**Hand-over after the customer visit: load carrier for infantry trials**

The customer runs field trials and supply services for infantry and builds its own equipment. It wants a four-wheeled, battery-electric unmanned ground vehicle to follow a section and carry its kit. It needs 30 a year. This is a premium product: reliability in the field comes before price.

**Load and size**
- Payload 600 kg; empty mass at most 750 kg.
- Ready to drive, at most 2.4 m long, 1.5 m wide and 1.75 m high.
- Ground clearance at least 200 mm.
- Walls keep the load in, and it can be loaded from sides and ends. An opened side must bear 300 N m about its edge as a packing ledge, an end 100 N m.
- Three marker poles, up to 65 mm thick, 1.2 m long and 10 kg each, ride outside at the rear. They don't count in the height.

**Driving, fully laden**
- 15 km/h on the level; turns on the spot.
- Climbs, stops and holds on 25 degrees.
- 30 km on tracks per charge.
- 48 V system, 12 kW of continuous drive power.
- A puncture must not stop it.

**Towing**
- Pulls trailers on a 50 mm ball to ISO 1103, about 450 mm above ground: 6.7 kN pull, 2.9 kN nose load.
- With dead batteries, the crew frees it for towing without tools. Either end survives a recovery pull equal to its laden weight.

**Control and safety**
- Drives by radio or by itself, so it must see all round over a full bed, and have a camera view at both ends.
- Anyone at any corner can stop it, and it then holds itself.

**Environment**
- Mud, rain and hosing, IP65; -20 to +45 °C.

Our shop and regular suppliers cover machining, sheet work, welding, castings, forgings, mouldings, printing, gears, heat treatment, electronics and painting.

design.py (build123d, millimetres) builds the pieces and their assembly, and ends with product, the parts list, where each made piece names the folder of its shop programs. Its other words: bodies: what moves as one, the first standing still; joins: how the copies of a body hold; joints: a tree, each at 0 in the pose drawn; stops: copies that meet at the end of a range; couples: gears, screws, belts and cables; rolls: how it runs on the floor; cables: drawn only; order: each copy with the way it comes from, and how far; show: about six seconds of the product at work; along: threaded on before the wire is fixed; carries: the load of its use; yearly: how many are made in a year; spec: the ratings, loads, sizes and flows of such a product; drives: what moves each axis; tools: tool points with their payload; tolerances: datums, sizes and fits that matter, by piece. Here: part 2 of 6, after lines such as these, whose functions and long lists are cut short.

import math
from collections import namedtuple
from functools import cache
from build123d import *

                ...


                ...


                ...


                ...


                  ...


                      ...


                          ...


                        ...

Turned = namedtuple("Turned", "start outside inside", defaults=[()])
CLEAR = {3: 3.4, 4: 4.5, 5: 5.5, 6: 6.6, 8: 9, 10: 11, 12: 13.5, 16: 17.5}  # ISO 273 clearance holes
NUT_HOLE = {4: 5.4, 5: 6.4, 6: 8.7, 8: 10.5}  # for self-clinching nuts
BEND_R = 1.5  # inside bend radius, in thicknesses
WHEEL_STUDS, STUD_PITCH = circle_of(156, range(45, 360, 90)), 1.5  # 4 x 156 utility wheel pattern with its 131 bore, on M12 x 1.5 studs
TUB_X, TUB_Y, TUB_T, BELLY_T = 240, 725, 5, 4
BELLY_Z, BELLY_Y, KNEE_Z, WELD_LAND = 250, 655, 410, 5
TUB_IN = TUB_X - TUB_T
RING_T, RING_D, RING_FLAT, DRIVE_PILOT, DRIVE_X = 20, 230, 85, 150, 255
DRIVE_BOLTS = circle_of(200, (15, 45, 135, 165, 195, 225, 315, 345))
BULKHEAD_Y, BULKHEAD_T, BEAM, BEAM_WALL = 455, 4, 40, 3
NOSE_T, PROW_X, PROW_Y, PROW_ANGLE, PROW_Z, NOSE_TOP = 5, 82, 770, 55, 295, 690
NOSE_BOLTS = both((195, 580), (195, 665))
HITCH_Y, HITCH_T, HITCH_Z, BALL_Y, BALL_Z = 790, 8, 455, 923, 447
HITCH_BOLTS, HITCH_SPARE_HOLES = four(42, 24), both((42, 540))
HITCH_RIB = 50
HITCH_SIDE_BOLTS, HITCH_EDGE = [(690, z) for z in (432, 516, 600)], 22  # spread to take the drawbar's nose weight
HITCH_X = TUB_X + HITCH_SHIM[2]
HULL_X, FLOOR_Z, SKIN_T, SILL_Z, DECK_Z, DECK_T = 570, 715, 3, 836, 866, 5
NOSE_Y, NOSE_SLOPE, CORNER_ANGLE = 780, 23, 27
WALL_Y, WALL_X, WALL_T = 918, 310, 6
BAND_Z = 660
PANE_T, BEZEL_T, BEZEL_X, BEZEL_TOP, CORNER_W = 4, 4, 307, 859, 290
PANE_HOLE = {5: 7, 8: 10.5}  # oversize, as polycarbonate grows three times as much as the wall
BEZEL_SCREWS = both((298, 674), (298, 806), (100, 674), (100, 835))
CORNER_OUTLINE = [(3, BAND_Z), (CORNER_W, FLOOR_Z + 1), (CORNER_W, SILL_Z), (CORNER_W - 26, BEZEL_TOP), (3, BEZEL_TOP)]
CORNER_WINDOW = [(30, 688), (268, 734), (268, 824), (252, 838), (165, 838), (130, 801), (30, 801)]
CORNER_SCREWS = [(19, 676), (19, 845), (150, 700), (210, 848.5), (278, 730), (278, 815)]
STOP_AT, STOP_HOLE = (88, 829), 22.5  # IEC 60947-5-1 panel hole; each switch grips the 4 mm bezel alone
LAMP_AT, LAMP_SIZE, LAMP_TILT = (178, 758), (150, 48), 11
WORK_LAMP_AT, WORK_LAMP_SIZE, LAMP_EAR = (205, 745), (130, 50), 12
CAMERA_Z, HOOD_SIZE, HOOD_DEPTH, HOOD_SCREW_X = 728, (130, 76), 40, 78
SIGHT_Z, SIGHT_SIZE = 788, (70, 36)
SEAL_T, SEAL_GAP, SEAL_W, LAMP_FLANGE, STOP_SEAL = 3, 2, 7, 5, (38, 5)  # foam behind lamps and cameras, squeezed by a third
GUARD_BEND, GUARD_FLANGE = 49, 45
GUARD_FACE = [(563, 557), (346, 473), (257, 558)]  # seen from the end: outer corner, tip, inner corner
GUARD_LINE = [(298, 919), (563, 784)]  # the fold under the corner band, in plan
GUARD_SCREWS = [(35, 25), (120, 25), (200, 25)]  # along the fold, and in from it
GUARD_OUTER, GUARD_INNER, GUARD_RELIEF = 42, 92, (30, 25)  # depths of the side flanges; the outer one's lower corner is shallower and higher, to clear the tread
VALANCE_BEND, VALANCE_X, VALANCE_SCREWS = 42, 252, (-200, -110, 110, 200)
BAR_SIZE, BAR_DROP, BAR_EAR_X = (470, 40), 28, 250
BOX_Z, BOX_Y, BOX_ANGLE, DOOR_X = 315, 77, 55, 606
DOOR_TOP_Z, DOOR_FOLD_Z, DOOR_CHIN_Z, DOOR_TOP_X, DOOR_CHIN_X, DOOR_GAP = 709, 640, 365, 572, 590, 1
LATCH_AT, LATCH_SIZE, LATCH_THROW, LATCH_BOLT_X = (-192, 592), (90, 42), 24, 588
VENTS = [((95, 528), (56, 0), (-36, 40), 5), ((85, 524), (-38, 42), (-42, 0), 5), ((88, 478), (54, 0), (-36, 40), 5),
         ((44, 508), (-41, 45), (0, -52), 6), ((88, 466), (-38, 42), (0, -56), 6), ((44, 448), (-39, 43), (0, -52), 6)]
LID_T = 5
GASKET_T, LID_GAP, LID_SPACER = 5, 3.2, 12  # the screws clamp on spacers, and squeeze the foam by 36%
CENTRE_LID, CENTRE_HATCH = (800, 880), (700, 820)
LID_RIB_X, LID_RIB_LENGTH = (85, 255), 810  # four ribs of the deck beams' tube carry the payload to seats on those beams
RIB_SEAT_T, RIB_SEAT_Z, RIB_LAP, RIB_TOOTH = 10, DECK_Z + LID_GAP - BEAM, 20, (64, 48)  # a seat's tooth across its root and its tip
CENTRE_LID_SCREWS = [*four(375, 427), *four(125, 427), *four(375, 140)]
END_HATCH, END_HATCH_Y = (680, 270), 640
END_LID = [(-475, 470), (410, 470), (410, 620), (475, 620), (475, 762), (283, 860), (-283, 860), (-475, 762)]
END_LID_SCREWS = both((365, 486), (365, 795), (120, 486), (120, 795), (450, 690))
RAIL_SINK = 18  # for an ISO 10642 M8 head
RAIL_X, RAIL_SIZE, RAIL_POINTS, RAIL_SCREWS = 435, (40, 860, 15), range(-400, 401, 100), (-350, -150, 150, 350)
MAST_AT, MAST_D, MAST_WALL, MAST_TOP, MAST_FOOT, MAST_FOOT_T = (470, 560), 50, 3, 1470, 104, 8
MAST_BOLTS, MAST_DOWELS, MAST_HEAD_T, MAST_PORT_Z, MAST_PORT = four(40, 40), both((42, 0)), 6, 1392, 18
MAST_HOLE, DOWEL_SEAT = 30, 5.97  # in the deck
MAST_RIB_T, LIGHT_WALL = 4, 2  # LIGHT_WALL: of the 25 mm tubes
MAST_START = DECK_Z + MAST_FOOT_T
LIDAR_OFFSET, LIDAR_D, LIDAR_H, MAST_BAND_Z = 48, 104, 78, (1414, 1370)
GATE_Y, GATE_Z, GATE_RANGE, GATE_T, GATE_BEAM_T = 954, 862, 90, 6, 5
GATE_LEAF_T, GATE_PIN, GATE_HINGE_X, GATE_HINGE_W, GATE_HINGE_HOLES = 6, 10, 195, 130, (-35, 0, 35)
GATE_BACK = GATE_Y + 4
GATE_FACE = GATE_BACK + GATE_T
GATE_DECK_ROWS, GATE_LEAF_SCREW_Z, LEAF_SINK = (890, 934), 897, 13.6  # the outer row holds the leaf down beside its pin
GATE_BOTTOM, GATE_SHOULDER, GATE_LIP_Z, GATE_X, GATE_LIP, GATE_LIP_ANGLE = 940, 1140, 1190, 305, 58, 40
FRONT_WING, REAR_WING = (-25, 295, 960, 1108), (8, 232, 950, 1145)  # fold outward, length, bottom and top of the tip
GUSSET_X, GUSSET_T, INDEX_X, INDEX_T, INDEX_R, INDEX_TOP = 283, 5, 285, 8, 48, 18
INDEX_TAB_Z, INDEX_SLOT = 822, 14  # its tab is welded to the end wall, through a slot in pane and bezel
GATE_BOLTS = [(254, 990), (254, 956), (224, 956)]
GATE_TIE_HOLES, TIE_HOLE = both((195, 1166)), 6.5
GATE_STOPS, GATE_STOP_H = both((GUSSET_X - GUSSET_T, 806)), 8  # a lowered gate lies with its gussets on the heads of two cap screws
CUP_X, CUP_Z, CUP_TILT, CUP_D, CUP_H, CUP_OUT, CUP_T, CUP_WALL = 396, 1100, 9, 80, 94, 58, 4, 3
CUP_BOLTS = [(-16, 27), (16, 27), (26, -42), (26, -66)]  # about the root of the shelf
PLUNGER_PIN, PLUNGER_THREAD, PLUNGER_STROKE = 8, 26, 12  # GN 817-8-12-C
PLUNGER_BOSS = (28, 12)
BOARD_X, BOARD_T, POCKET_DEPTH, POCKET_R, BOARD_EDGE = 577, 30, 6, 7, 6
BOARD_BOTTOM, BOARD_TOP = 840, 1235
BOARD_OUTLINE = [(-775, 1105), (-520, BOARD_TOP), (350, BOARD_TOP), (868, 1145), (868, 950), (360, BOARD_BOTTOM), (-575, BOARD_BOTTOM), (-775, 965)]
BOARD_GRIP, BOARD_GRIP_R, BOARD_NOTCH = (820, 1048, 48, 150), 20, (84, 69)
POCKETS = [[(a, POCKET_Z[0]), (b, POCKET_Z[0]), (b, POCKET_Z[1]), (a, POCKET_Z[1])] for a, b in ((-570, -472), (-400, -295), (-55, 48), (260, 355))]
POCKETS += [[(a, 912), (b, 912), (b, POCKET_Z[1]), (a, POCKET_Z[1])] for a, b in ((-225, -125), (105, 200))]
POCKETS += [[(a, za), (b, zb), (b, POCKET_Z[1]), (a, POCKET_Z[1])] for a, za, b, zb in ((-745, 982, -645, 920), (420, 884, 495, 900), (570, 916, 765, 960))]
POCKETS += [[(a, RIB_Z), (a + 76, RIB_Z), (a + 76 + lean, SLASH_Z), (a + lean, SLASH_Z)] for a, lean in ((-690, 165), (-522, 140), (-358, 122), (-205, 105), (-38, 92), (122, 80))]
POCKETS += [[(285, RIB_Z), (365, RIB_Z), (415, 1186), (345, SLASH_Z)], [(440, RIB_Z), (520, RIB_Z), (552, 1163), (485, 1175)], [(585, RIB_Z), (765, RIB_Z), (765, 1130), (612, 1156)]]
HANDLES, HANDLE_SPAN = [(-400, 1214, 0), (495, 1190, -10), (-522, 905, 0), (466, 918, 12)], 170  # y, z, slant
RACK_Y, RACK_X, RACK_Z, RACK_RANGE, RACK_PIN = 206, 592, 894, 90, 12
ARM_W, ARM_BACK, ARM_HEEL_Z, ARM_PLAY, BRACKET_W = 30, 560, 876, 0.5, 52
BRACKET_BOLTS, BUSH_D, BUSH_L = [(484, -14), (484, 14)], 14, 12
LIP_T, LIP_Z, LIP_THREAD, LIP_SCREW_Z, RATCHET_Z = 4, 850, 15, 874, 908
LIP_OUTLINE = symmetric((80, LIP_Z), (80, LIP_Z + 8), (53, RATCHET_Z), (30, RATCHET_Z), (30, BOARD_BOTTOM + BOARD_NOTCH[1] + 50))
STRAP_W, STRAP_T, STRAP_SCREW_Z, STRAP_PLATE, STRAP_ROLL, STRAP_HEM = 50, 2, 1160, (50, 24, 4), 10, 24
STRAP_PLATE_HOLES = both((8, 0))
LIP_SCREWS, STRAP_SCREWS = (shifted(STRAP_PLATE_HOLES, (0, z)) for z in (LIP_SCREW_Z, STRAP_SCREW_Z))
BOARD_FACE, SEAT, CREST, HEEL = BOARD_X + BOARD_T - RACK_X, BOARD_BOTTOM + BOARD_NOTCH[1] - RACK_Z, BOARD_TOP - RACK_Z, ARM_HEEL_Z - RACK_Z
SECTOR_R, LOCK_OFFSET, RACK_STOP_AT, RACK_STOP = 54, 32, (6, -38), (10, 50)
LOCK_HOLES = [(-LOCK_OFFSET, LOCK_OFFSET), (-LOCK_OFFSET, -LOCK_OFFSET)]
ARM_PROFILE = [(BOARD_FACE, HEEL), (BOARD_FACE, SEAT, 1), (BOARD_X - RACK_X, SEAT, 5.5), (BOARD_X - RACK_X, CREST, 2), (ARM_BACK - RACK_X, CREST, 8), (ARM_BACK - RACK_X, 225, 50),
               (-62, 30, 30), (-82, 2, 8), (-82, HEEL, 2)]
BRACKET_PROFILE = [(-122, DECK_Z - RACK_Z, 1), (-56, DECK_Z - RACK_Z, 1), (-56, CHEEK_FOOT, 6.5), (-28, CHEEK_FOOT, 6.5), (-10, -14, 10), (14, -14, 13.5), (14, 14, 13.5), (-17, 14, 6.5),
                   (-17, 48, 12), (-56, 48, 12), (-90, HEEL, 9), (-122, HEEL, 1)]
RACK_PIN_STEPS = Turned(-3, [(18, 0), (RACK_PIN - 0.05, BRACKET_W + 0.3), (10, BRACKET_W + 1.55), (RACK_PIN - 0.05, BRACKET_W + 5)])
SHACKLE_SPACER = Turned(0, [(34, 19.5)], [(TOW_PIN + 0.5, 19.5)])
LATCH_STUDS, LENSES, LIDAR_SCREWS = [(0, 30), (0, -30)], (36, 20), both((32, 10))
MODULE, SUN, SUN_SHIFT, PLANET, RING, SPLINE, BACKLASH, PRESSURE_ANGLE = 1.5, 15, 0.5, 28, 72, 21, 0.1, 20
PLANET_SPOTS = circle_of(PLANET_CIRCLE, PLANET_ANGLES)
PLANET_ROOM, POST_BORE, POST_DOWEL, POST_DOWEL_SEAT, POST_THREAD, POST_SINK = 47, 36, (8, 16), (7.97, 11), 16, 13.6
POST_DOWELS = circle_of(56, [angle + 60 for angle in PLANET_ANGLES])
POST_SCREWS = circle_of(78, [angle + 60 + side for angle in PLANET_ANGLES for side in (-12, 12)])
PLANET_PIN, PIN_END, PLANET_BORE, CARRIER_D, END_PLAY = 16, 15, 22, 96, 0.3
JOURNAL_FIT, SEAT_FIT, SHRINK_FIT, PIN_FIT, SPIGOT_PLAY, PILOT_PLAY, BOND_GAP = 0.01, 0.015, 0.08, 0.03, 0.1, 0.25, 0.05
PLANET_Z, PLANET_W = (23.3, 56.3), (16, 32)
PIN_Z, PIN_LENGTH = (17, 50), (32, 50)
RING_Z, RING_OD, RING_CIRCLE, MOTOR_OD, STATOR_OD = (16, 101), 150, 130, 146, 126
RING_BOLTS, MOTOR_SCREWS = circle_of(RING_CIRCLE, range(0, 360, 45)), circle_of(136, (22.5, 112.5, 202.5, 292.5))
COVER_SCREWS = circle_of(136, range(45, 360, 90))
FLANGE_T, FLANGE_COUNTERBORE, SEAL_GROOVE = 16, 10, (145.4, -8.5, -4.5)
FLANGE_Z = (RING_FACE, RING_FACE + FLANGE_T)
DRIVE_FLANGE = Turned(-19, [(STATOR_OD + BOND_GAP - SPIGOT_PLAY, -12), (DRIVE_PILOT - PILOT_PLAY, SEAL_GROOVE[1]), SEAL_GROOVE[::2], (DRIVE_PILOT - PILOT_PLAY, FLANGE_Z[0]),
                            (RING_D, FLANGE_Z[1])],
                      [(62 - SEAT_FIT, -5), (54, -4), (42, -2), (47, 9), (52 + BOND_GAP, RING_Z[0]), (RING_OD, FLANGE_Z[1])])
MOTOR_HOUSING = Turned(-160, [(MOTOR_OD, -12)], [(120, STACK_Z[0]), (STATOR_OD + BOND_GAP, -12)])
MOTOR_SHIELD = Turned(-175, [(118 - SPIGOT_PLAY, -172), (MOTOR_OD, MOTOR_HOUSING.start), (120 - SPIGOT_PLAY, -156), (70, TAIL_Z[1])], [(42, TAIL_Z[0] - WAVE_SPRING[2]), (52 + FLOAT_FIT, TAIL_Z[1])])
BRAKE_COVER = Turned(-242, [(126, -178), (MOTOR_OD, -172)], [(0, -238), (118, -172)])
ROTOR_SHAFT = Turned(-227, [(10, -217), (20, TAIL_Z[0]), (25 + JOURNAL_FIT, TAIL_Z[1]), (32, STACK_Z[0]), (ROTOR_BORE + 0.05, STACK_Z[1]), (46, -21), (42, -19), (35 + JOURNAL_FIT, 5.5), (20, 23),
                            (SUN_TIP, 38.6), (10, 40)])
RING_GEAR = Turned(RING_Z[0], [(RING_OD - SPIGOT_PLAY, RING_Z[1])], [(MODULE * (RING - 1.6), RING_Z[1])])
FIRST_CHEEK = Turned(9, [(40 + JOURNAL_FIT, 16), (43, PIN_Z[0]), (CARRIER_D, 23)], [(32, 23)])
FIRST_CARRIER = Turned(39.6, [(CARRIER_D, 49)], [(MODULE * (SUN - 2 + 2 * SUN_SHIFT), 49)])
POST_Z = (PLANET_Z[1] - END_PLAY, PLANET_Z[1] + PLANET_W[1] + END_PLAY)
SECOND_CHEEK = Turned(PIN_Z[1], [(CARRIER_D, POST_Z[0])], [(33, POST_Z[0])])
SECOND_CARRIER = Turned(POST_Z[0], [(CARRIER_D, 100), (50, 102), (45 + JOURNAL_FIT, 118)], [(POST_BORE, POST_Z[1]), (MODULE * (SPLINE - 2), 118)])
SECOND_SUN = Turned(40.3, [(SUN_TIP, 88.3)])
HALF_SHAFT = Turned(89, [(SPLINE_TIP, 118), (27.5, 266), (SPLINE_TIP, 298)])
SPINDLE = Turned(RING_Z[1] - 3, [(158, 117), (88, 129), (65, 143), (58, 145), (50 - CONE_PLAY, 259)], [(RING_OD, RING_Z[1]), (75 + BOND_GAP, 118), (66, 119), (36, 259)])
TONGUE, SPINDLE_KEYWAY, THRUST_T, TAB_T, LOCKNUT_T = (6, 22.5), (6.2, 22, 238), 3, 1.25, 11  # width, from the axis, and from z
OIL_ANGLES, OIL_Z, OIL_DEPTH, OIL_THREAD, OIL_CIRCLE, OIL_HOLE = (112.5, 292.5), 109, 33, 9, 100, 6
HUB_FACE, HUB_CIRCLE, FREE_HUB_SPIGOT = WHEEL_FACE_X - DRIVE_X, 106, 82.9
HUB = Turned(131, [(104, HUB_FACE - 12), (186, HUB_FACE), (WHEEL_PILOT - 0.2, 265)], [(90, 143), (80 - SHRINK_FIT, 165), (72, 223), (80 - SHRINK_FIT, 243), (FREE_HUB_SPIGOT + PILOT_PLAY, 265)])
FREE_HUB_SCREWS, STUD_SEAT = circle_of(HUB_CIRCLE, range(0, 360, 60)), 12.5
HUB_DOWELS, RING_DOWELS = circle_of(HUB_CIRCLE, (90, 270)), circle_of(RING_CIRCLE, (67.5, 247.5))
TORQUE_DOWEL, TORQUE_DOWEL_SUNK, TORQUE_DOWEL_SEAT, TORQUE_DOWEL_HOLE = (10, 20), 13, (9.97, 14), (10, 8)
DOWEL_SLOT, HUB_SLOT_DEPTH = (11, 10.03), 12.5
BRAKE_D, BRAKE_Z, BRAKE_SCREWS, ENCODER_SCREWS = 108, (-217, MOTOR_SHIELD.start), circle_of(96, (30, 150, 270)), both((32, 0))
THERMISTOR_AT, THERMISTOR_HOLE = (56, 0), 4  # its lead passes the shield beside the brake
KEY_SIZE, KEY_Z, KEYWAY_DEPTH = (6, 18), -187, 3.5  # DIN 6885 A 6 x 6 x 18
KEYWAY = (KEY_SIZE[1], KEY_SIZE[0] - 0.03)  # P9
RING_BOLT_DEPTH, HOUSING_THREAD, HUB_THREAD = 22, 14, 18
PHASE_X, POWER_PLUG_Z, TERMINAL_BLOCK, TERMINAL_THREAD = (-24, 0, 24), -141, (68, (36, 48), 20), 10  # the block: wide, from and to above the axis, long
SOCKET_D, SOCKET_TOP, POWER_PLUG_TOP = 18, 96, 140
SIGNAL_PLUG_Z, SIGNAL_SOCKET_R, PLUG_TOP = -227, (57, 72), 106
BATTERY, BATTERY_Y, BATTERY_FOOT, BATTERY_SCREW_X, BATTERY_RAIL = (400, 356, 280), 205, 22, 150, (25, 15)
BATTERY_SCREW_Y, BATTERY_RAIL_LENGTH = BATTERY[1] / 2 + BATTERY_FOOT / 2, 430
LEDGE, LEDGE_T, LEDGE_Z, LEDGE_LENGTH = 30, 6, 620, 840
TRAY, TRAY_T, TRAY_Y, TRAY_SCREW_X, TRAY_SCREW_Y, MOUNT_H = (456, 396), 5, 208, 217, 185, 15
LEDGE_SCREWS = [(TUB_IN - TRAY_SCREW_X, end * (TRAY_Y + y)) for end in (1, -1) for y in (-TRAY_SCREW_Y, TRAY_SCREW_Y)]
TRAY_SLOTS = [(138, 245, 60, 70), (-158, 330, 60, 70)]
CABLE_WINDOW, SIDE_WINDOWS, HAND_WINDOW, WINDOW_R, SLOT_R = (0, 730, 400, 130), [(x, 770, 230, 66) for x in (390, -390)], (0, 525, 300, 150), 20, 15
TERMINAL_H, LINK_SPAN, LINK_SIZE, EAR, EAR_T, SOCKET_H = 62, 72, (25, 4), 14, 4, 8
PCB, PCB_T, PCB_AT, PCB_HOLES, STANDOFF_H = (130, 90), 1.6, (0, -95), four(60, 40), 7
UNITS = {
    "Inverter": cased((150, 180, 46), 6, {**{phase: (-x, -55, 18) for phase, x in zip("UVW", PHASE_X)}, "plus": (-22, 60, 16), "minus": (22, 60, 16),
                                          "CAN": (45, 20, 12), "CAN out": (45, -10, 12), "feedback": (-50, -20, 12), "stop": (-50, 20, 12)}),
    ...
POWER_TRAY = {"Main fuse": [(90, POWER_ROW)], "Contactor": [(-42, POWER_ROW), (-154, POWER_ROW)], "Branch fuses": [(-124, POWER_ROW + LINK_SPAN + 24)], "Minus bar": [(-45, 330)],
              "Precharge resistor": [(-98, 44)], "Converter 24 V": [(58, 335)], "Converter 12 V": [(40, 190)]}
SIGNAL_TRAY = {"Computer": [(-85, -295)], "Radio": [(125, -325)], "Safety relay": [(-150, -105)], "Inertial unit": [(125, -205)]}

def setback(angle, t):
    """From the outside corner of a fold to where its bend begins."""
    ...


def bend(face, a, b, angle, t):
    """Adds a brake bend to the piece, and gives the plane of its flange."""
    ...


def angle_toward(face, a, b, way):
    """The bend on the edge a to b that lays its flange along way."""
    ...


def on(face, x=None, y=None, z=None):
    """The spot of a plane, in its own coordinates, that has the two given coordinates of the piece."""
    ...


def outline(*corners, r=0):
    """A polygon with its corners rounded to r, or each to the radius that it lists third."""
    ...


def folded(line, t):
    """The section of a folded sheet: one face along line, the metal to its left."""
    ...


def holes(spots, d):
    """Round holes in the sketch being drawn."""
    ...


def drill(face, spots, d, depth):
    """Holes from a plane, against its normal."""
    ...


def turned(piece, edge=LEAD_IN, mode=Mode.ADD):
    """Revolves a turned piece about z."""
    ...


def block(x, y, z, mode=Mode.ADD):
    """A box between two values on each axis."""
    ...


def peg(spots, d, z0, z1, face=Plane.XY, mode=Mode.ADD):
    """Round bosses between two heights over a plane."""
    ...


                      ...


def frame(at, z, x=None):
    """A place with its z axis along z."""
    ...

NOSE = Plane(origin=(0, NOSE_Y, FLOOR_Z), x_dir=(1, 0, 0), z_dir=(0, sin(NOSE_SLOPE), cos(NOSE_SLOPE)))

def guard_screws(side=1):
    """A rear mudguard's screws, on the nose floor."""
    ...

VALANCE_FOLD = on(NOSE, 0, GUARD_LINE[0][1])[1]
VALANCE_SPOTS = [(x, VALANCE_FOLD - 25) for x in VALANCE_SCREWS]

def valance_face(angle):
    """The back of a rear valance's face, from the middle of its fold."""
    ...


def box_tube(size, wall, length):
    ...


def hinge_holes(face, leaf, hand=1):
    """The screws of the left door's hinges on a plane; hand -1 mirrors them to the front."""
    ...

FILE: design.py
@cache
def make_battery_rail():
    with BuildPart() as rail:
        Box(BATTERY_RAIL_LENGTH, *BATTERY_RAIL, align=(Align.CENTER, Align.CENTER, Align.MIN))
        drill(Plane.XY.offset(BATTERY_RAIL[1]), both((BATTERY_SCREW_X, 0)), 8, BATTERY_RAIL[1])
    return rail.part


@cache
def make_tray_ledge():
    with BuildPart() as ledge:
        with BuildSketch(Plane.XZ):
            Polygon((0, 0), (LEDGE, 0), (LEDGE, LEDGE_T), (LEDGE_T, LEDGE_T), (LEDGE_T, LEDGE), (0, LEDGE), align=None)
        extrude(amount=LEDGE_LENGTH / 2, both=True)
        drill(Plane.XY.offset(LEDGE_T), LEDGE_SCREWS, 6, LEDGE_T)
    return ledge.part


# ---------------------------------------------------------------- lids, guards and doors

def hatch_cover(t, centre, opening=False):
    with BuildPart() as cover:
        with BuildSketch():
            if centre:
                RectangleRounded(*CENTRE_LID, 12)
            else:
                add(outline(*END_LID, r=8))
            holes(CENTRE_LID_SCREWS if centre else END_LID_SCREWS, LID_SPACER - 0.5 if opening else CLEAR[6])
            if opening:
                with Locations((0, 0 if centre else END_HATCH_Y)):
                    RectangleRounded(*(CENTRE_HATCH if centre else END_HATCH), 25, mode=Mode.SUBTRACT)
        extrude(amount=t)
    return cover.part


@cache
def make_centre_lid():
    return hatch_cover(LID_T, True)


@cache
def make_end_lid():
    return hatch_cover(LID_T, False)


@cache
def make_centre_gasket():
    return hatch_cover(GASKET_T, True, opening=True)


@cache
def make_end_gasket():
    return hatch_cover(GASKET_T, False, opening=True)


@cache
def make_lid_rib():
    return box_tube(BEAM, BEAM_WALL, LID_RIB_LENGTH)


@cache
def make_rib_seat():
    """Along a deck beam. A tooth reaches into the hatch under each lid rib; a driver passes between the teeth."""
    back, root, tip = BULKHEAD_Y - BEAM / 2, CENTRE_HATCH[1] / 2 + 2, LID_RIB_LENGTH / 2 - RIB_LAP
    wide, narrow = (across / 2 for across in RIB_TOOTH)
    teeth = [spot for x in LID_RIB_X for spot in ((x - wide, root), (x - narrow, tip), (x + narrow, tip), (x + wide, root))]
    with BuildPart() as seat:
        with BuildSketch():
            add(outline(*symmetric(*teeth, (teeth[-1][0], back)), r=3))
        extrude(amount=RIB_SEAT_T)
    return seat.part


@cache
def make_lashing_rail():
    width, length, height = RAIL_SIZE
    with BuildPart() as rail:
        Box(width, length, height, align=(Align.CENTER, Align.CENTER, Align.MIN))
        drill(Plane.XY.offset(height), [(0, y) for y in RAIL_POINTS], 8, height)
        with Locations(*((0, y, height) for y in RAIL_SCREWS)):
            CounterSinkHole(CLEAR[8] / 2, RAIL_SINK / 2, counter_sink_angle=90)
    return rail.part


@cache
def make_mudguard():
    """Rear left and front right."""
    base = NOSE.offset(-SKIN_T)
    a, b = (Vector(on(NOSE, x, y)) for x, y in GUARD_LINE)
    along = (b - a).normalized()
    inward = along.cross(Vector(0, 0, 1)) * GUARD_FLANGE
    end = a + along * (GUARD_SCREWS[-1][0] + 45)
    with BuildPart() as guard:
        with BuildSketch(base):
            Polygon(a, end, end + inward * 0.4, end + inward - along * 40, a + inward, align=None)
            holes(guard_screws(), CLEAR[6])
        extrude(amount=SKIN_T)
        face = bend(base, a, end, -GUARD_BEND, SKIN_T)
        low, tip, inner = (on(face, x, z=z) for x, z in GUARD_FACE)
        shoulder = Vector(on(face, GUARD_FACE[0][0], z=FLOOR_Z - 12))
        with BuildSketch(face):
            Polygon((0, 0), ((end - a).length, 0), shoulder, low, tip, inner, align=None)
        extrude(amount=SKIN_T)
        for p, q, depth, (corner, rise) in ((low, shoulder, GUARD_OUTER, GUARD_RELIEF), (inner, tip, GUARD_INNER, (GUARD_INNER, 0))):
            flange = bend(face, p, q, angle_toward(face, p, q, (0, -1, 0)), SKIN_T)
            length = (Vector(q) - Vector(p)).length
            back = Vector(-flange.x_dir.Y, -flange.y_dir.Y)
            with BuildSketch(flange):
                Polygon((0, 0), (length, 0), back * depth + Vector(length, 0), back * corner + Vector(rise, 0), align=None)
            extrude(amount=SKIN_T)
    return guard.part


@cache
def make_mirrored_mudguard():
    """Rear right and front left."""
    with BuildPart() as guard:
        add(mirror(make_mudguard(), Plane.YZ, mode=Mode.PRIVATE))
    return guard.part


def valance(angle, top_x, bottom_x, drop, window):
    base, half = NOSE.offset(-SKIN_T), VALANCE_X
    with BuildPart() as sheet:
        with BuildSketch(base):
            Polygon(*symmetric((half, VALANCE_FOLD - GUARD_FLANGE), (half, VALANCE_FOLD)), align=None)
            holes(VALANCE_SPOTS, CLEAR[6])
        extrude(amount=SKIN_T)
        bend(base, (-half, VALANCE_FOLD), (half, VALANCE_FOLD), -angle, SKIN_T)
        with BuildSketch(valance_face(angle)):
            Polygon(*symmetric((top_x, 0), (bottom_x, drop)), align=None)
            if window:
                with Locations((0, BAR_DROP)):
                    RectangleRounded(BAR_SIZE[0] + 1, BAR_SIZE[1] + 1, 3, mode=Mode.SUBTRACT)
                holes(both((BAR_EAR_X, BAR_DROP)), CLEAR[5])
        extrude(amount=SKIN_T)
    return sheet.part


@cache
def make_front_valance():
    return valance(VALANCE_BEND, 292, VALANCE_X - 3, 104, True)


@cache
def make_rear_valance():
    return valance(90 - NOSE_SLOPE, 290, 274, 40, False)


@cache
def make_nose_plate():
    face = Plane(origin=(0, -PROW_Y, 0), x_dir=(-1, 0, 0), z_dir=(0, 1, 0))
    back = setback(PROW_ANGLE, NOSE_T)
    half, slope = PROW_X - back, (PROW_Y - TUB_Y - NOSE_T) / sin(PROW_ANGLE) - back - BEND_R * NOSE_T * tan(PROW_ANGLE / 2)
    with BuildPart() as nose:
        with BuildSketch(face):
            Polygon(*symmetric((half, PROW_Z), (half, NOSE_TOP)), align=None)
        extrude(amount=NOSE_T)
        for side in (1, -1):
            cheek = bend(face, *[(side * half, NOSE_TOP), (side * half, PROW_Z)][::side], PROW_ANGLE, NOSE_T)
            top, low = (NOSE_TOP - PROW_Z) * (side < 0), (NOSE_TOP - PROW_Z) * (side > 0) - side * 50
            with BuildSketch(cheek):
                Polygon((0, 0), (NOSE_TOP - PROW_Z, 0), *[(low, slope), (top, slope)][::side], align=None)
            extrude(amount=NOSE_T)
            flange = bend(cheek, *[(top, slope), (low, slope)][::side], -PROW_ANGLE, NOSE_T)
            root = flange.origin.X
            with BuildSketch(flange):
                add(outline(*(on(flange, x, z=z) for x, z in ((root, PROW_Z + 50), (-side * 160, KNEE_Z + 6), (-side * (TUB_IN - 8), KNEE_Z + 6), (-side * (TUB_IN - 8), NOSE_TOP), (root, NOSE_TOP)))))
                holes([on(flange, x, z=z) for x, z in NOSE_BOLTS if x * side < 0], CLEAR[8])
            extrude(amount=NOSE_T)
    return nose.part


@cache
def make_hitch_bracket():
    face = Plane(origin=(0, HITCH_Y, 0), x_dir=(1, 0, 0), z_dir=(0, -1, 0))
    half, low, high = HITCH_X + HITCH_T - setback(90, HITCH_T), 410, 494
    with BuildPart() as bracket:
        with BuildSketch(face):
            add(outline(*symmetric((115, 330), (185, low), (half, low), (half, high), (110, high), (110, 560))))
            holes([*shifted(HITCH_BOLTS, (0, HITCH_Z)), *HITCH_SPARE_HOLES], CLEAR[12])
        extrude(amount=HITCH_T)
        for side in (1, -1):
            cheek = bend(face, *[(side * half, high), (side * half, low)][::side], 90, HITCH_T)
            root, (bolt_y, bolt_z) = HITCH_Y - setback(90, HITCH_T), HITCH_SIDE_BOLTS[-1]
            corners = [(root, low, 0), (root, high, 0), (bolt_y + HITCH_EDGE, bolt_z + HITCH_EDGE, 10), (bolt_y - HITCH_EDGE, bolt_z + HITCH_EDGE, 10), (bolt_y - HITCH_EDGE, low, 10)]
            with BuildSketch(cheek):
                add(outline(*((*on(cheek, y=y, z=z), r) for y, z, r in corners)))
                holes([on(cheek, y=y, z=z) for y, z in HITCH_SIDE_BOLTS], CLEAR[12])
            extrude(amount=HITCH_T)
    return bracket.part


@cache
def make_hitch_rib():
    face, snipe = HITCH_Y - HITCH_T, BEND_R * HITCH_T + 1
    with BuildPart() as rib:
        with BuildSketch():
            Polygon(*symmetric((HITCH_X, face - HITCH_RIB), (HITCH_X, face - snipe), (HITCH_X - snipe, face)), align=None)
        extrude(amount=HITCH_T)
    return rib.part


@cache
def make_shackle_spacer():
    with BuildPart() as spacer:
        turned(SHACKLE_SPACER)
    return spacer.part


@cache
def make_left_door():
    face = Plane(origin=(DOOR_X, 0, 0), x_dir=(0, -1, 0), z_dir=(-1, 0, 0))
    top_angle = math.degrees(math.atan2(DOOR_X - DOOR_TOP_X, DOOR_TOP_Z - DOOR_FOLD_Z))
    chin_angle = math.degrees(math.atan2(DOOR_X - DOOR_CHIN_X, DOOR_CHIN_Z - BOX_Z))
    high, low = DOOR_FOLD_Z - setback(top_angle, SKIN_T), DOOR_CHIN_Z + setback(chin_angle, SKIN_T)
    wide, narrow = (BOX_Y + (z - BOX_Z) / tan(BOX_ANGLE) for z in (high, low))
    latch = (-LATCH_AT[0], LATCH_AT[1])
    with BuildPart() as door:
        with BuildSketch(face):
            Polygon(*symmetric((narrow, low), (wide, high)), align=None)
            for start, run, stack, count in VENTS:
                start, run, pitch = Vector(start), Vector(run), Vector(stack) / (count - 0.5)
                for k in range(count):
                    slot = [start + pitch * k + step for step in (Vector(), run, run + pitch / 2, pitch / 2)]
                    for side in (1, -1):
                        Polygon(*((side * p.X, p.Y) for p in slot), align=None, mode=Mode.SUBTRACT)
            with Locations(latch):
                RectangleRounded(LATCH_SIZE[0] + 1, LATCH_SIZE[1] + 1, 4.5, mode=Mode.SUBTRACT)
            holes(shifted(LATCH_STUDS, latch), 4)
            holes(hinge_holes(face, "door"), NUT_HOLE[5])
        extrude(amount=SKIN_T)
        brow = bend(face, (-wide, high), (wide, high), top_angle, SKIN_T)
        with BuildSketch(brow):
            Rectangle(2 * wide, on(brow, y=0, z=DOOR_TOP_Z)[1], align=Align.MIN)
        extrude(amount=SKIN_T)
        chin = bend(face, (narrow, low), (-narrow, low), chin_angle, SKIN_T)
        with BuildSketch(chin):
            Polygon((0, 0), (2 * narrow, 0), on(chin, y=BOX_Y, z=BOX_Z), on(chin, y=-BOX_Y, z=BOX_Z), align=None)
        extrude(amount=SKIN_T)
    return door.part


@cache
def make_right_door():
    with BuildPart() as door:
        add(mirror(make_left_door(), Plane.YZ, mode=Mode.PRIVATE))
    return door.part


# ---------------------------------------------------------------- end bands

def lamp_outline(size, at=(0, 0), tilt=0, play=0):
    with BuildSketch(mode=Mode.PRIVATE) as shape:
        with Locations(at):
            RectangleRounded(size[0] + 2 * play, size[1] + 2 * play, 6 + play, rotation=tilt)
    return shape.sketch


def hood_outline(play=0):
    low, top = CAMERA_Z - HOOD_SIZE[1] / 2 - play, SIGHT_Z + SIGHT_SIZE[1] / 2 + play
    step, wide, narrow = CAMERA_Z + HOOD_SIZE[1] / 2 + play, HOOD_SIZE[0] / 2 + play, SIGHT_SIZE[0] / 2 + play
    return outline(*symmetric((wide, low), (wide, step), (narrow, step), (narrow, top)), r=4)


def band_outline():
    outer, inner = (INDEX_X + INDEX_T / 2 + side * INDEX_SLOT / 2 for side in (1, -1))
    return outline(*symmetric((BEZEL_X, BAND_Z), (BEZEL_X, BEZEL_TOP), (outer, BEZEL_TOP), (outer, INDEX_TAB_Z - 3), (inner, INDEX_TAB_Z - 3), (inner, BEZEL_TOP)), r=3)


@cache
def make_centre_bezel():
    with BuildPart() as bezel:
        with BuildSketch():
            add(band_outline())
            add(outline(*symmetric((BEZEL_X - 22, BAND_Z + 26), (BEZEL_X - 22, 785), (BEZEL_X - 60, 785), (BEZEL_X - 90, 814)), r=6), mode=Mode.SUBTRACT)
            holes(BEZEL_SCREWS, CLEAR[5])
            holes(GATE_STOPS, CLEAR[8])
        extrude(amount=BEZEL_T)
    return bezel.part


def centre_pane(lamps):
    with BuildPart() as pane:
        with BuildSketch():
            add(band_outline())
            add(hood_outline(0.5), mode=Mode.SUBTRACT)
            for at in lamps:
                add(lamp_outline(WORK_LAMP_SIZE, at, play=0.5), mode=Mode.SUBTRACT)
            holes(BEZEL_SCREWS, PANE_HOLE[5])
            holes(GATE_STOPS, PANE_HOLE[8])
        extrude(amount=PANE_T)
    return pane.part


@cache
def make_front_pane():
    return centre_pane(both(WORK_LAMP_AT))


@cache
def make_rear_pane():
    return centre_pane([])


def corner_plate(window, t, screw_hole, stop_hole):
    with BuildPart() as plate:
        with BuildSketch():
            add(outline(*CORNER_OUTLINE, r=3))
            add(window, mode=Mode.SUBTRACT)
            holes(CORNER_SCREWS, screw_hole)
            holes([STOP_AT], stop_hole)
        extrude(amount=t)
    return plate.part


@cache
def make_corner_bezel():
    return corner_plate(outline(*CORNER_WINDOW, r=5), BEZEL_T, CLEAR[5], STOP_HOLE)


@cache
def make_corner_pane():
    return corner_plate(lamp_outline(LAMP_SIZE, LAMP_AT, LAMP_TILT, 0.5), PANE_T, PANE_HOLE[5], STOP_SEAL[0] + 2 * STOP_SEAL[1] + 2)


@cache
def make_camera_hood():
    """A sun shade for the two lenses. z = 0 is the wall's inner face."""
    mouth, reach = WALL_T + PANE_T, HOOD_SIZE[1] / 2 + SEAL_W + 1
    with BuildPart() as hood:
        with BuildSketch(Plane.XY.offset(-SEAL_GAP)):
            add(hood_outline())
        extrude(amount=mouth + SEAL_GAP)
        with BuildSketch(Plane.XY.offset(-SEAL_GAP)):  # flange
            add(outline(*symmetric((HOOD_SCREW_X + 9, CAMERA_Z - reach), (HOOD_SCREW_X + 9, CAMERA_Z + reach), (SIGHT_SIZE[0] / 2 + SEAL_W + 1, SIGHT_Z + SIGHT_SIZE[1] / 2 + SEAL_W + 1)), r=4))
        extrude(amount=mouth + SEAL_GAP - HOOD_DEPTH)
        peg(both((HOOD_SCREW_X, CAMERA_Z)), 11, -SEAL_GAP, 0)
        for z, (w, h), lens in ((CAMERA_Z, HOOD_SIZE, LENSES[0]), (SIGHT_Z, SIGHT_SIZE, LENSES[1])):
            with BuildSketch(Plane.XY.offset(mouth)), Locations((0, z)):
                Rectangle(w - 8, h - 8)
            with BuildSketch(Plane.XY.offset(mouth + 4 - HOOD_DEPTH)), Locations((0, z)):
                Rectangle(lens + 14, lens + 4)
            loft(mode=Mode.SUBTRACT)
            drill(Plane.XY, [(0, z)], lens + 1, HOOD_DEPTH)
        drill(Plane.XY, both((HOOD_SCREW_X, CAMERA_Z)), CLEAR[5], HOOD_DEPTH)
    return hood.part


def foam_ring(outer, inner):
    with BuildPart() as gasket:
        with BuildSketch():
            add(outer)
            add(inner, mode=Mode.SUBTRACT)
        extrude(amount=SEAL_T)
    return gasket.part


@cache
def make_corner_lamp_gasket():
    return foam_ring(lamp_outline(LAMP_SIZE, play=SEAL_W), lamp_outline(LAMP_SIZE))


@cache
def make_work_lamp_gasket():
    return foam_ring(lamp_outline(WORK_LAMP_SIZE, play=SEAL_W), lamp_outline(WORK_LAMP_SIZE))


@cache
def make_hood_gasket():
    return foam_ring(hood_outline(SEAL_W), hood_outline())


def camera_outline():
    return outline(*symmetric((32, CAMERA_Z - LENSES[0] / 2 - SEAL_W - 1), (32, SIGHT_Z + LENSES[1] / 2 + SEAL_W + 1)), r=3)


@cache
def make_camera_gasket():
    with BuildPart() as gasket:
        with BuildSketch():
            add(camera_outline())
            for z, d in zip((CAMERA_Z, SIGHT_Z), LENSES):
                holes([(0, z)], d + 1)
        extrude(amount=SEAL_T)
    return gasket.part


# ---------------------------------------------------------------- end gates, drawn at the rear

def gate_plate(wing, lip):
    """wing: its fold, length and tip; lip: 1 if the top folds outward."""
    angle, length, tip_low, tip_high = wing
    face = Plane(origin=(0, GATE_BACK, 0), x_dir=(-1, 0, 0), z_dir=(0, 1, 0))
    neck = 250
    with BuildPart() as gate:
        with BuildSketch(face):
            add(outline(*symmetric((GATE_X, GATE_BOTTOM), (GATE_X, GATE_SHOULDER), (neck + 22, GATE_SHOULDER + 2, 30), (neck, GATE_LIP_Z))))
            holes(both(*GATE_BOLTS), CLEAR[8])
            if lip > 0:
                holes(shifted(CUP_BOLTS, (0, CUP_Z)), CLEAR[6])
                holes(GATE_TIE_HOLES, TIE_HOLE)
        extrude(amount=GATE_T)
        brow = bend(face, (-neck, GATE_LIP_Z), (neck, GATE_LIP_Z), lip * GATE_LIP_ANGLE, GATE_T)
        with BuildSketch(brow):
            add(outline(*shifted(symmetric((neck, 0), (neck - 16, 22), (neck - 105, GATE_LIP)), (neck, 0))))
        extrude(amount=GATE_T)
        for side in (1, -1):
            bend(face, *[(side * GATE_X, GATE_SHOULDER), (side * GATE_X, GATE_BOTTOM)][::side], angle, GATE_T)
            with BuildSketch(wing_plane(side, angle)):
                add(outline((0, GATE_BOTTOM), (side * length, tip_low, 28), (side * length, tip_high, 28), (0, GATE_SHOULDER)))
                holes([(side * (length - 90), tip_low + 22)], TIE_HOLE)
                if lip > 0:
                    holes(shifted(CUP_BOLTS, (side * (CUP_X - GATE_X), CUP_Z)), CLEAR[6])
            extrude(amount=GATE_T)
    return gate.part


def wing_plane(side, angle):
    """The inner face of a gate's wing, with y up. side 1 is the vehicle's right."""
    r = GATE_T * (BEND_R + (angle > 0))
    start = (-side * (GATE_X + r * sin(abs(angle))), GATE_BACK + math.copysign(r * (1 - cos(angle)), angle), 0)
    return Plane(origin=start, x_dir=(-cos(angle), side * sin(angle), 0), z_dir=(side * sin(angle), cos(angle), 0))


@cache
def make_front_gate():
    return gate_plate(FRONT_WING, -1)


@cache
def make_rear_gate():
    return gate_plate(REAR_WING, 1)


@cache
def make_gate_beam():
    """Its foot lies on the hinges' fixed leaves when the gate stands."""
    foot, half = DECK_Z + GATE_LEAF_T, GUSSET_X - 10
    face = Plane(origin=(0, GATE_BACK, 0), x_dir=(-1, 0, 0), z_dir=(0, 1, 0))
    with BuildPart() as beam:
        with BuildSketch(Plane.YZ):
            add(folded([(WALL_Y - 4, foot), (GATE_BACK, foot), (GATE_BACK, GATE_BOLTS[0][1] + 18)], GATE_BEAM_T))
        extrude(amount=half, both=True)
        drill(face, both(*GATE_BOLTS), CLEAR[8], GATE_BEAM_T)
        drill(face, both(*((GATE_HINGE_X + dx, GATE_LEAF_SCREW_Z) for dx in GATE_HINGE_HOLES)), NUT_HOLE[6], GATE_BEAM_T)
        with BuildSketch(face), Locations((0, GATE_LEAF_SCREW_Z)):
            SlotOverall(240, 6)
        extrude(amount=-GATE_BEAM_T, mode=Mode.SUBTRACT)
    return beam.part


@cache
def make_gate_gusset():
    face = Plane(origin=(0, GATE_FACE, 0), x_dir=(-1, 0, 0), z_dir=(0, 1, 0))
    root, top = setback(90, GUSSET_T) - GUSSET_X, 1012
    with BuildPart() as gusset:
        with BuildSketch(face):
            add(outline((root, GATE_BOTTOM), (-200, GATE_BOTTOM, 4), (root + 24, top, 6), (root, top)))
            holes([(-x, z) for x, z in GATE_BOLTS], CLEAR[8])
        extrude(amount=GUSSET_T)
        web = bend(face, (root, GATE_BOTTOM), (root, top), 90, GUSSET_T)
        heel, far = GATE_Z - (GATE_Y - WALL_Y - PANE_T - BEZEL_T - GATE_STOP_H), GATE_Y + INDEX_R + 19
        with BuildSketch(web):
            add(outline((heel - GATE_BOTTOM, 0), (top - GATE_BOTTOM, 0), (top - GATE_BOTTOM, 8), (*on(web, y=far, z=GATE_Z + 22), 10), (*on(web, y=far, z=heel), 8)))
            holes([on(web, y=GATE_Y + INDEX_R, z=GATE_Z)], 16)
        extrude(amount=GUSSET_T)
    return gusset.part


@cache
def make_mirrored_gate_gusset():
    with BuildPart() as gusset:
        add(mirror(make_gate_gusset(), Plane.YZ, mode=Mode.PRIVATE))
    return gusset.part


@cache
def make_plunger_boss():
    with BuildPart() as boss:
        peg([(0, 0)], PLUNGER_BOSS[0], 0, PLUNGER_BOSS[1])
        Hole(8)
    return boss.part


# A holder is drawn on the gate's outer face: y up, z outward. This is the top of its shelf.
SHELF = Plane(origin=(0, 0, 0), x_dir=(1, 0, 0), z_dir=(0, cos(CUP_TILT), sin(CUP_TILT)))

@cache
def make_holder_shelf():
    under = Vector(0, -CUP_T / cos(CUP_TILT), 0)
    with BuildPart() as shelf:
        fold = under.Y + setback(90 - CUP_TILT, CUP_T)
        with BuildSketch():
            add(outline(*symmetric((46, fold), (28, 40))))
            holes(CUP_BOLTS[:2], CLEAR[6])
        extrude(amount=CUP_T)
        top = bend(Plane.XY, (46, fold), (-46, fold), 90 - CUP_TILT, CUP_T)
        with BuildSketch(top):
            add(outline((0, 0), (92, 0), (92, 108, 25), (0, 108, 25)))
            holes([(46, CUP_OUT)], 10)  # drain
        extrude(amount=CUP_T)
    return shelf.part


@cache
def make_holder_cup():
    with BuildPart() as cup:
        with BuildSketch():
            Circle(CUP_D / 2)
            holes([(0, 0)], CUP_D - 2 * CUP_WALL)
        extrude(amount=CUP_H)
    return cup.part


@cache
def make_holder_rib():
    root, top, low = setback(90, CUP_T) - CUP_T / 2, -24, -80
    with BuildPart() as rib:
        with BuildSketch():
            add(outline((root, low), (38, low, 6), (38, top, 6), (root, top)))
            holes(CUP_BOLTS[2:], CLEAR[6])
        extrude(amount=CUP_T)
        web = bend(Plane.XY, (root, low), (root, top), 90, CUP_T)
        under = [on(web, y=-CUP_T / cos(CUP_TILT) - z * tan(CUP_TILT), z=z) for z in (setback(90, CUP_T), 100)]
        with BuildSketch(web):
            Polygon((0, 0), *under, (under[1][0] - 6, under[1][1]), (0, 10), align=None)
        extrude(amount=CUP_T)
    return rib.part


# ---------------------------------------------------------------- side racks

def handle_screws():
    return [spot for y, z, slant in HANDLES for spot in shifted(circle_of(HANDLE_SPAN, (slant, slant + 180)), (y, z))]


def board_outline():
    notch = [(y + s * BOARD_NOTCH[0] / 2, BOARD_BOTTOM + up * BOARD_NOTCH[1], 9) for y in (RACK_Y, -RACK_Y) for s, up in ((1, 0), (1, 1), (-1, 1), (-1, 0))]
    return outline(*BOARD_OUTLINE[:6], *notch, *BOARD_OUTLINE[6:], r=22)


@cache
def make_board():
    """The side of the cargo bed, alike on both faces. Taken off, it is carried by its handles; it is no ramp for the vehicle."""
    with BuildPart() as board:
        with BuildSketch():
            add(board_outline())
            with Locations(BOARD_GRIP[:2]):
                RectangleRounded(*BOARD_GRIP[2:], BOARD_GRIP_R, mode=Mode.SUBTRACT)
        extrude(amount=BOARD_T)
        fillet(board.edges().filter_by(Plane.XY), BOARD_EDGE)
        for z in (0, BOARD_T - POCKET_DEPTH):
            with BuildSketch(Plane.XY.offset(z)):
                for pocket in POCKETS:
                    add(outline(*pocket, r=POCKET_R))
            extrude(amount=POCKET_DEPTH, mode=Mode.SUBTRACT)
        drill(Plane.XY.offset(BOARD_T), handle_screws(), 5, BOARD_T)
    return board.part


def arm_outline():
    with BuildSketch(mode=Mode.PRIVATE) as shape:
        Circle(SECTOR_R)
        with Locations((BOARD_FACE, 0)):
            Rectangle(2 * SECTOR_R, 2 * SECTOR_R, align=Align.MAX, mode=Mode.INTERSECT)
        add(outline(*ARM_PROFILE))
        for near, radius in (((-SECTOR_R, HEEL, 0), 5.5), ((BOARD_FACE, -SECTOR_R, 0), 3)):
            fillet(shape.vertices().sort_by_distance(near)[0], radius)
    return shape.sketch


def across_arm(screws): return [(z - RACK_Z, y) for y, z in screws]


@cache
def make_rack_arm():
    with BuildPart() as arm:
        with BuildSketch():
            add(arm_outline())
            holes([(0, 0)], BUSH_D)
            holes(LOCK_HOLES, PLUNGER_PIN + 0.3)
            holes([RACK_STOP_AT], RACK_STOP[0] - PIN_FIT)
        extrude(amount=ARM_W / 2, both=True)
        drill(Plane.YZ.offset(BOARD_FACE), across_arm(LIP_SCREWS), 6, LIP_THREAD)
        drill(Plane.YZ.offset(BOARD_X - RACK_X), across_arm(STRAP_SCREWS), 6, BOARD_X - ARM_BACK)
    return arm.part


@cache
def make_rack_bracket():
    """A fork for the arm, about the hinge pin. The arm's heel lies on its floor; folded down, the arm's cross pin bears under its cheeks."""
    with BuildPart() as bracket:
        with BuildSketch():
            add(outline(*BRACKET_PROFILE))
            holes([(0, 0)], RACK_PIN)
        extrude(amount=BRACKET_W / 2, both=True)
        block((-130, 30), (HEEL, 70), plus_minus(ARM_W + 2 * ARM_PLAY), Mode.SUBTRACT)
        drill(Plane.XY.offset(BRACKET_W / 2), LOCK_HOLES[:1], 16, BRACKET_W / 2)
        drill(Plane.ZX.offset(HEEL), [(y, x - RACK_X) for x, y in BRACKET_BOLTS], CLEAR[8], ARM_HEEL_Z - DECK_Z)
    return bracket.part


@cache
def make_rack_pin():
    with BuildPart() as pin:
        turned(RACK_PIN_STEPS)
    return pin.part


@cache
def make_rack_lip():
    with BuildPart() as lip:
        with BuildSketch():
            add(outline(*LIP_OUTLINE, r=3))
            holes(LIP_SCREWS, CLEAR[6])
        extrude(amount=LIP_T)
    return lip.part


@cache
def make_strap_plate():
    with BuildPart() as plate:
        with BuildSketch():
            RectangleRounded(*STRAP_PLATE[:2], 3)
            holes(STRAP_PLATE_HOLES, CLEAR[6])
        extrude(amount=STRAP_PLATE[2])
    return plate.part


# ---------------------------------------------------------------- masts

@cache
def make_mast_foot():
    with BuildPart() as foot:
        with BuildSketch():
            RectangleRounded(MAST_FOOT, MAST_FOOT, 12)
            holes([(0, 0)], MAST_HOLE + 8)
            holes(MAST_BOLTS, CLEAR[8])
            holes(MAST_DOWELS, 6.2)
        extrude(amount=MAST_FOOT_T)
    return foot.part


@cache
def make_mast_tube():
    with BuildPart() as tube:
        with BuildSketch():
            Circle(MAST_D / 2)
            holes([(0, 0)], MAST_D - 2 * MAST_WALL)
        extrude(amount=MAST_TOP - MAST_START)
        drill(Plane.ZX.offset(MAST_D / 2), [(MAST_PORT_Z - MAST_START, 0)], MAST_PORT, MAST_D / 4)
    return tube.part


@cache
def make_mast_head():
    with BuildPart() as head:
        with BuildSketch():
            big, small = LIDAR_D / 2, MAST_D / 2 + 2
            lean = math.degrees(math.asin((big - small) / LIDAR_OFFSET))
            with Locations((0, LIDAR_OFFSET)):
                Circle(big)
            Circle(small)
            Polygon(*symmetric((small * cos(lean), -small * sin(lean)), (big * cos(lean), LIDAR_OFFSET - big * sin(lean))), align=None)
            holes(shifted(LIDAR_SCREWS, (0, LIDAR_OFFSET)), CLEAR[6])
        extrude(amount=MAST_HEAD_T)
    return head.part


@cache
def make_mast_rib():
    with BuildPart() as rib:
        with BuildSketch():
            Polygon((0, 0), (62, 0), (62, -6), (6, -44), (0, -44), align=None)
        extrude(amount=MAST_RIB_T)
    return rib.part


# ---------------------------------------------------------------- wheel drive

def gear_outline(teeth, play=BACKLASH, addendum=1, dedendum=1.25, shift=0):
    """Involute teeth, the first on +x, thinner by play."""
    pitch = MODULE * teeth / 2
    base, tip, root = pitch * cos(PRESSURE_ANGLE), pitch + (addendum + shift) * MODULE, pitch - (dedendum - shift) * MODULE

    def half_angle(r):
        lean = math.degrees(math.acos(min(base / r, 1)))
        return 90 / teeth + math.degrees((1 + 2 * shift / teeth) * tan(PRESSURE_ANGLE) - tan(lean) - play / 2 / pitch) - PRESSURE_ANGLE + lean

    start = max(base, root)
    flank = [start, (start + tip) / 2, tip]
    with BuildSketch(mode=Mode.PRIVATE) as wheel:
        with BuildLine():
            for k in range(teeth):
                def spot(r, side, k=k):
                    return circle_of(2 * r, [360 * k / teeth + side * half_angle(r)])[0]
                for side in (-1, 1):
                    ThreePointArc(*(spot(r, side) for r in flank))
                    if root < base:
                        Line(spot(root, side), spot(base, side))
                Line(spot(tip, -1), spot(tip, 1))
                Line(spot(root, 1), spot(root, -1, k + 1))
        make_face()
    return wheel.sketch


def tooth_gaps(teeth, z0, z1, shift=0):
    """Cuts outside teeth in the piece between two heights."""
    with BuildSketch(Plane.XY.offset(z0)) as gaps:
        Circle(MODULE * (teeth + 4) / 2)
        add(gear_outline(teeth, addendum=1.1, shift=shift), mode=Mode.SUBTRACT)
    extrude(gaps.sketch, amount=z1 - z0, dir=(0, 0, 1), mode=Mode.SUBTRACT)


def ring_teeth():
    return gear_outline(RING, -BACKLASH, 1.25, 0.9).rotate(Axis.Z, 180 / RING)


def dowel_slots(spots):
    """Slots that point away from the axis."""
    with BuildSketch(mode=Mode.PRIVATE) as shape:
        for x, y in spots:
            with Locations((x, y)):
                SlotOverall(*DOWEL_SLOT, rotation=math.degrees(math.atan2(y, x)))
    return shape.sketch


def spline_hole(teeth, shift=0):
    """Takes a shaft with that many teeth, with 0.04 of play on the flanks."""
    return gear_outline(teeth, BACKLASH - 0.04, 1.15, 1.1, shift)


def through(shape, z0, z1):
    extrude(Plane.XY.offset(z0) * shape, amount=z1 - z0, dir=(0, 0, 1), mode=Mode.SUBTRACT)


def top(piece): return piece.outside[-1][1]
def at_z(z): return Plane.XY.offset(z)


@cache
def make_drive_flange():
    with BuildPart() as flange:
        turned(DRIVE_FLANGE)
        for side in (1, -1):
            block(plus_minus(RING_D), (side * RING_FLAT, side * RING_D), FLANGE_Z, Mode.SUBTRACT)
        drill(at_z(FLANGE_Z[1]), DRIVE_BOLTS, CLEAR[12], FLANGE_T)
        drill(at_z(RING_Z[0]), RING_BOLTS, 8, RING_BOLT_DEPTH)
        drill(at_z(RING_Z[0]), RING_DOWELS, *TORQUE_DOWEL_SEAT)
        drill(at_z(RING_Z[0]), MOTOR_SCREWS, CLEAR[5], 28)
        drill(at_z(RING_Z[0]), MOTOR_SCREWS, 10, FLANGE_COUNTERBORE)
    return flange.part


@cache
def make_motor_housing():
    with BuildPart() as housing:
        turned(MOTOR_HOUSING)
        peg(MOTOR_SCREWS, 5, top(MOTOR_HOUSING) - HOUSING_THREAD, top(MOTOR_HOUSING), mode=Mode.SUBTRACT)
        peg(COVER_SCREWS, 5, MOTOR_HOUSING.start, MOTOR_HOUSING.start + HOUSING_THREAD, mode=Mode.SUBTRACT)
        drill(Plane.ZX.offset(MOTOR_OD / 2), [(POWER_PLUG_Z, x) for x in PHASE_X], SOCKET_D + 0.5, MOTOR_OD / 2)
    return housing.part


@cache
def make_motor_shield():
    with BuildPart() as shield:
        turned(MOTOR_SHIELD)
        drill(at_z(top(MOTOR_SHIELD)), COVER_SCREWS, CLEAR[5], 22)
        drill(at_z(top(MOTOR_SHIELD)), [THERMISTOR_AT], THERMISTOR_HOLE, 22)
        drill(at_z(top(MOTOR_SHIELD)), BRAKE_SCREWS, 6, 22)
    return shield.part


@cache
def make_brake_cover():
    with BuildPart() as cover:
        turned(BRAKE_COVER)
        drill(at_z(top(BRAKE_COVER)), COVER_SCREWS, CLEAR[5], 6)
        drill(Plane.ZX.offset(BRAKE_COVER.outside[0][0] / 2), [(SIGNAL_PLUG_Z, 0)], 12, 6)
    return cover.part


@cache
def make_rotor_shaft():
    """With the first sun cut on its end."""
    with BuildPart() as shaft:
        turned(ROTOR_SHAFT)
        tooth_gaps(SUN, ROTOR_SHAFT.outside[-3][1], ROTOR_SHAFT.outside[-2][1], SUN_SHIFT)
        with BuildSketch(Plane.ZX.offset(10)), Locations((KEY_Z, 0)):
            SlotOverall(*KEYWAY)
        extrude(amount=-KEYWAY_DEPTH, mode=Mode.SUBTRACT)
    return shaft.part


@cache
def make_ring_gear():
    with BuildPart() as ring:
        turned(RING_GEAR)
        through(ring_teeth(), *RING_Z)
        drill(at_z(RING_Z[1]), RING_BOLTS, CLEAR[8], RING_Z[1] - RING_Z[0])
        peg(RING_DOWELS[:1], TORQUE_DOWEL_HOLE[0], RING_Z[0], RING_Z[0] + TORQUE_DOWEL_HOLE[1], mode=Mode.SUBTRACT)
        through(dowel_slots(RING_DOWELS[1:]), RING_Z[0], RING_Z[0] + TORQUE_DOWEL_HOLE[1])
    return ring.part


def planet_blank(stage):
    return Turned(0, [(MODULE * (PLANET + 2), PLANET_W[stage])], [(PLANET_BORE, PLANET_W[stage])])


def planet(stage):
    with BuildPart() as gear:
        turned(planet_blank(stage))
        tooth_gaps(PLANET, 0, PLANET_W[stage])
    return gear.part


@cache
def make_first_planet():
    return planet(0)


@cache
def make_second_planet():
    return planet(1)


def pin_blank(stage):
    """The needles run between two shoulders, which set cheek and carrier apart."""
    start, end = PLANET_Z[stage] - END_PLAY, PLANET_Z[stage] + PLANET_W[stage] + END_PLAY
    return Turned(PIN_Z[stage], [(PIN_END + PIN_FIT, start), (PLANET_PIN, end), (PIN_END + PIN_FIT, PIN_Z[stage] + PIN_LENGTH[stage])])


@cache
def make_first_pin():
    with BuildPart() as pin:
        turned(pin_blank(0))
    return pin.part


@cache
def make_second_pin():
    with BuildPart() as pin:
        turned(pin_blank(1))
    return pin.part


@cache
def make_second_sun():
    with BuildPart() as sun:
        turned(SECOND_SUN)
        tooth_gaps(SUN, SECOND_SUN.start, top(SECOND_SUN), SUN_SHIFT)
    return sun.part


def carrier_plate(blank):
    turned(blank)
    peg(PLANET_SPOTS, PIN_END, blank.start, top(blank), mode=Mode.SUBTRACT)


@cache
def make_first_cheek():
    with BuildPart() as cheek:
        carrier_plate(FIRST_CHEEK)
    return cheek.part


@cache
def make_first_carrier():
    with BuildPart() as carrier:
        carrier_plate(FIRST_CARRIER)
        through(spline_hole(SUN, SUN_SHIFT), FIRST_CARRIER.start, top(FIRST_CARRIER))
    return carrier.part


@cache
def make_second_cheek():
    with BuildPart() as cheek:
        carrier_plate(SECOND_CHEEK)
        peg(POST_DOWELS, POST_DOWEL[0], SECOND_CHEEK.start, POST_Z[0], mode=Mode.SUBTRACT)
        with Locations(*(Pos(x, y, SECOND_CHEEK.start) * Rot(180, 0, 0) for x, y in POST_SCREWS)):
            CounterSinkHole(CLEAR[6] / 2, POST_SINK / 2, counter_sink_angle=90)
    return cheek.part


@cache
def make_second_carrier():
    with BuildPart() as carrier:
        carrier_plate(SECOND_CARRIER)
        peg(PLANET_SPOTS, PLANET_ROOM, *POST_Z, mode=Mode.SUBTRACT)
        peg(POST_DOWELS, POST_DOWEL_SEAT[0], POST_Z[0], POST_Z[0] + POST_DOWEL_SEAT[1], mode=Mode.SUBTRACT)
        peg(POST_SCREWS, 6, POST_Z[0], POST_Z[0] + POST_THREAD, mode=Mode.SUBTRACT)
        through(spline_hole(SPLINE), POST_Z[1], top(SECOND_CARRIER))
    return carrier.part


@cache
def make_half_shaft():
    with BuildPart() as shaft:
        turned(HALF_SHAFT)
        tooth_gaps(SPLINE, HALF_SHAFT.start, top(HALF_SHAFT))
    return shaft.part


OIL_PORTS = [frame((x, y, OIL_Z), (x, y, 0), (0, 0, 1)) for x, y in circle_of(SPINDLE.outside[0][0], OIL_ANGLES)]


def spindle_keyway():
    """Seen from above, with x along the spindle. It runs out at the end."""
    width, _, start = SPINDLE_KEYWAY
    with BuildSketch(mode=Mode.PRIVATE) as shape:
        with Locations((top(SPINDLE), 0)):
            SlotOverall(2 * (top(SPINDLE) - start), width)
    return shape.sketch


@cache
def make_spindle():
    with BuildPart() as spindle:
        turned(SPINDLE)
        drill(at_z(SPINDLE.outside[0][1]), RING_BOLTS, CLEAR[8], 16)
        for port in OIL_PORTS:
            with BuildSketch(Plane(port * Rot(90, 0, 0))) as way:
                Polygon((0, 1), (4, 1), (4, -OIL_THREAD), (3.5, -OIL_THREAD), (3.5, -OIL_DEPTH), (0, -OIL_DEPTH - 3.5 * tan(31)), align=None)
            revolve(way.sketch, Axis(port.position, Plane(port).z_dir), mode=Mode.SUBTRACT)
        drill(at_z(OIL_Z), circle_of(OIL_CIRCLE, OIL_ANGLES), OIL_HOLE, OIL_Z - RING_Z[1])
        extrude(Plane.ZX.offset(SPINDLE_KEYWAY[1]) * spindle_keyway(), amount=SPINDLE_KEYWAY[0], dir=(0, 1, 0), mode=Mode.SUBTRACT)
    return spindle.part


@cache
def make_hub():
    with BuildPart() as hub:
        turned(HUB)
        drill(at_z(HUB_FACE), WHEEL_STUDS, STUD_SEAT, 12)
        drill(at_z(top(HUB)), FREE_HUB_SCREWS, 8, HUB_THREAD)
        through(dowel_slots(HUB_DOWELS), top(HUB) - HUB_SLOT_DEPTH, top(HUB))
    return hub.part


# ---------------------------------------------------------------- electrics

def tray(units, y, slots=(), extra=()):
    with BuildPart() as plate:
        with BuildSketch():
            with Locations((0, y)):
                RectangleRounded(*TRAY, 8)
            holes(shifted(four(TRAY_SCREW_X, TRAY_SCREW_Y), (0, y)), CLEAR[6])
            for name, spots in units.items():
                holes([spot for at in spots for spot in shifted(UNITS[name].screws, at)], UNITS[name].thread)
            for x, y, w, h in slots:
                with Locations((x, y)):
                    RectangleRounded(w, h, SLOT_R, mode=Mode.SUBTRACT)
            for spots, d in extra:
                holes(spots, d)
        extrude(amount=TRAY_T)
    return plate.part


@cache
def make_power_tray():
    return tray(POWER_TRAY, TRAY_Y, TRAY_SLOTS)


@cache
def make_signal_tray():
    return tray(SIGNAL_TRAY, -TRAY_Y, extra=[(shifted(PCB_HOLES, PCB_AT), 4.2)])


@cache
def make_copper_link():
    with BuildPart() as link:
        with BuildSketch():
            RectangleRounded(LINK_SPAN + LINK_SIZE[0], LINK_SIZE[0], 5)
            holes(both((LINK_SPAN / 2, 0)), CLEAR[8])
        extrude(amount=LINK_SIZE[1])
    return link.part


@cache
def make_control_board():
    with BuildPart() as board:
        with BuildSketch():
            Rectangle(*PCB)
            holes(PCB_HOLES, 3.2)
        extrude(amount=PCB_T)
    return board.part
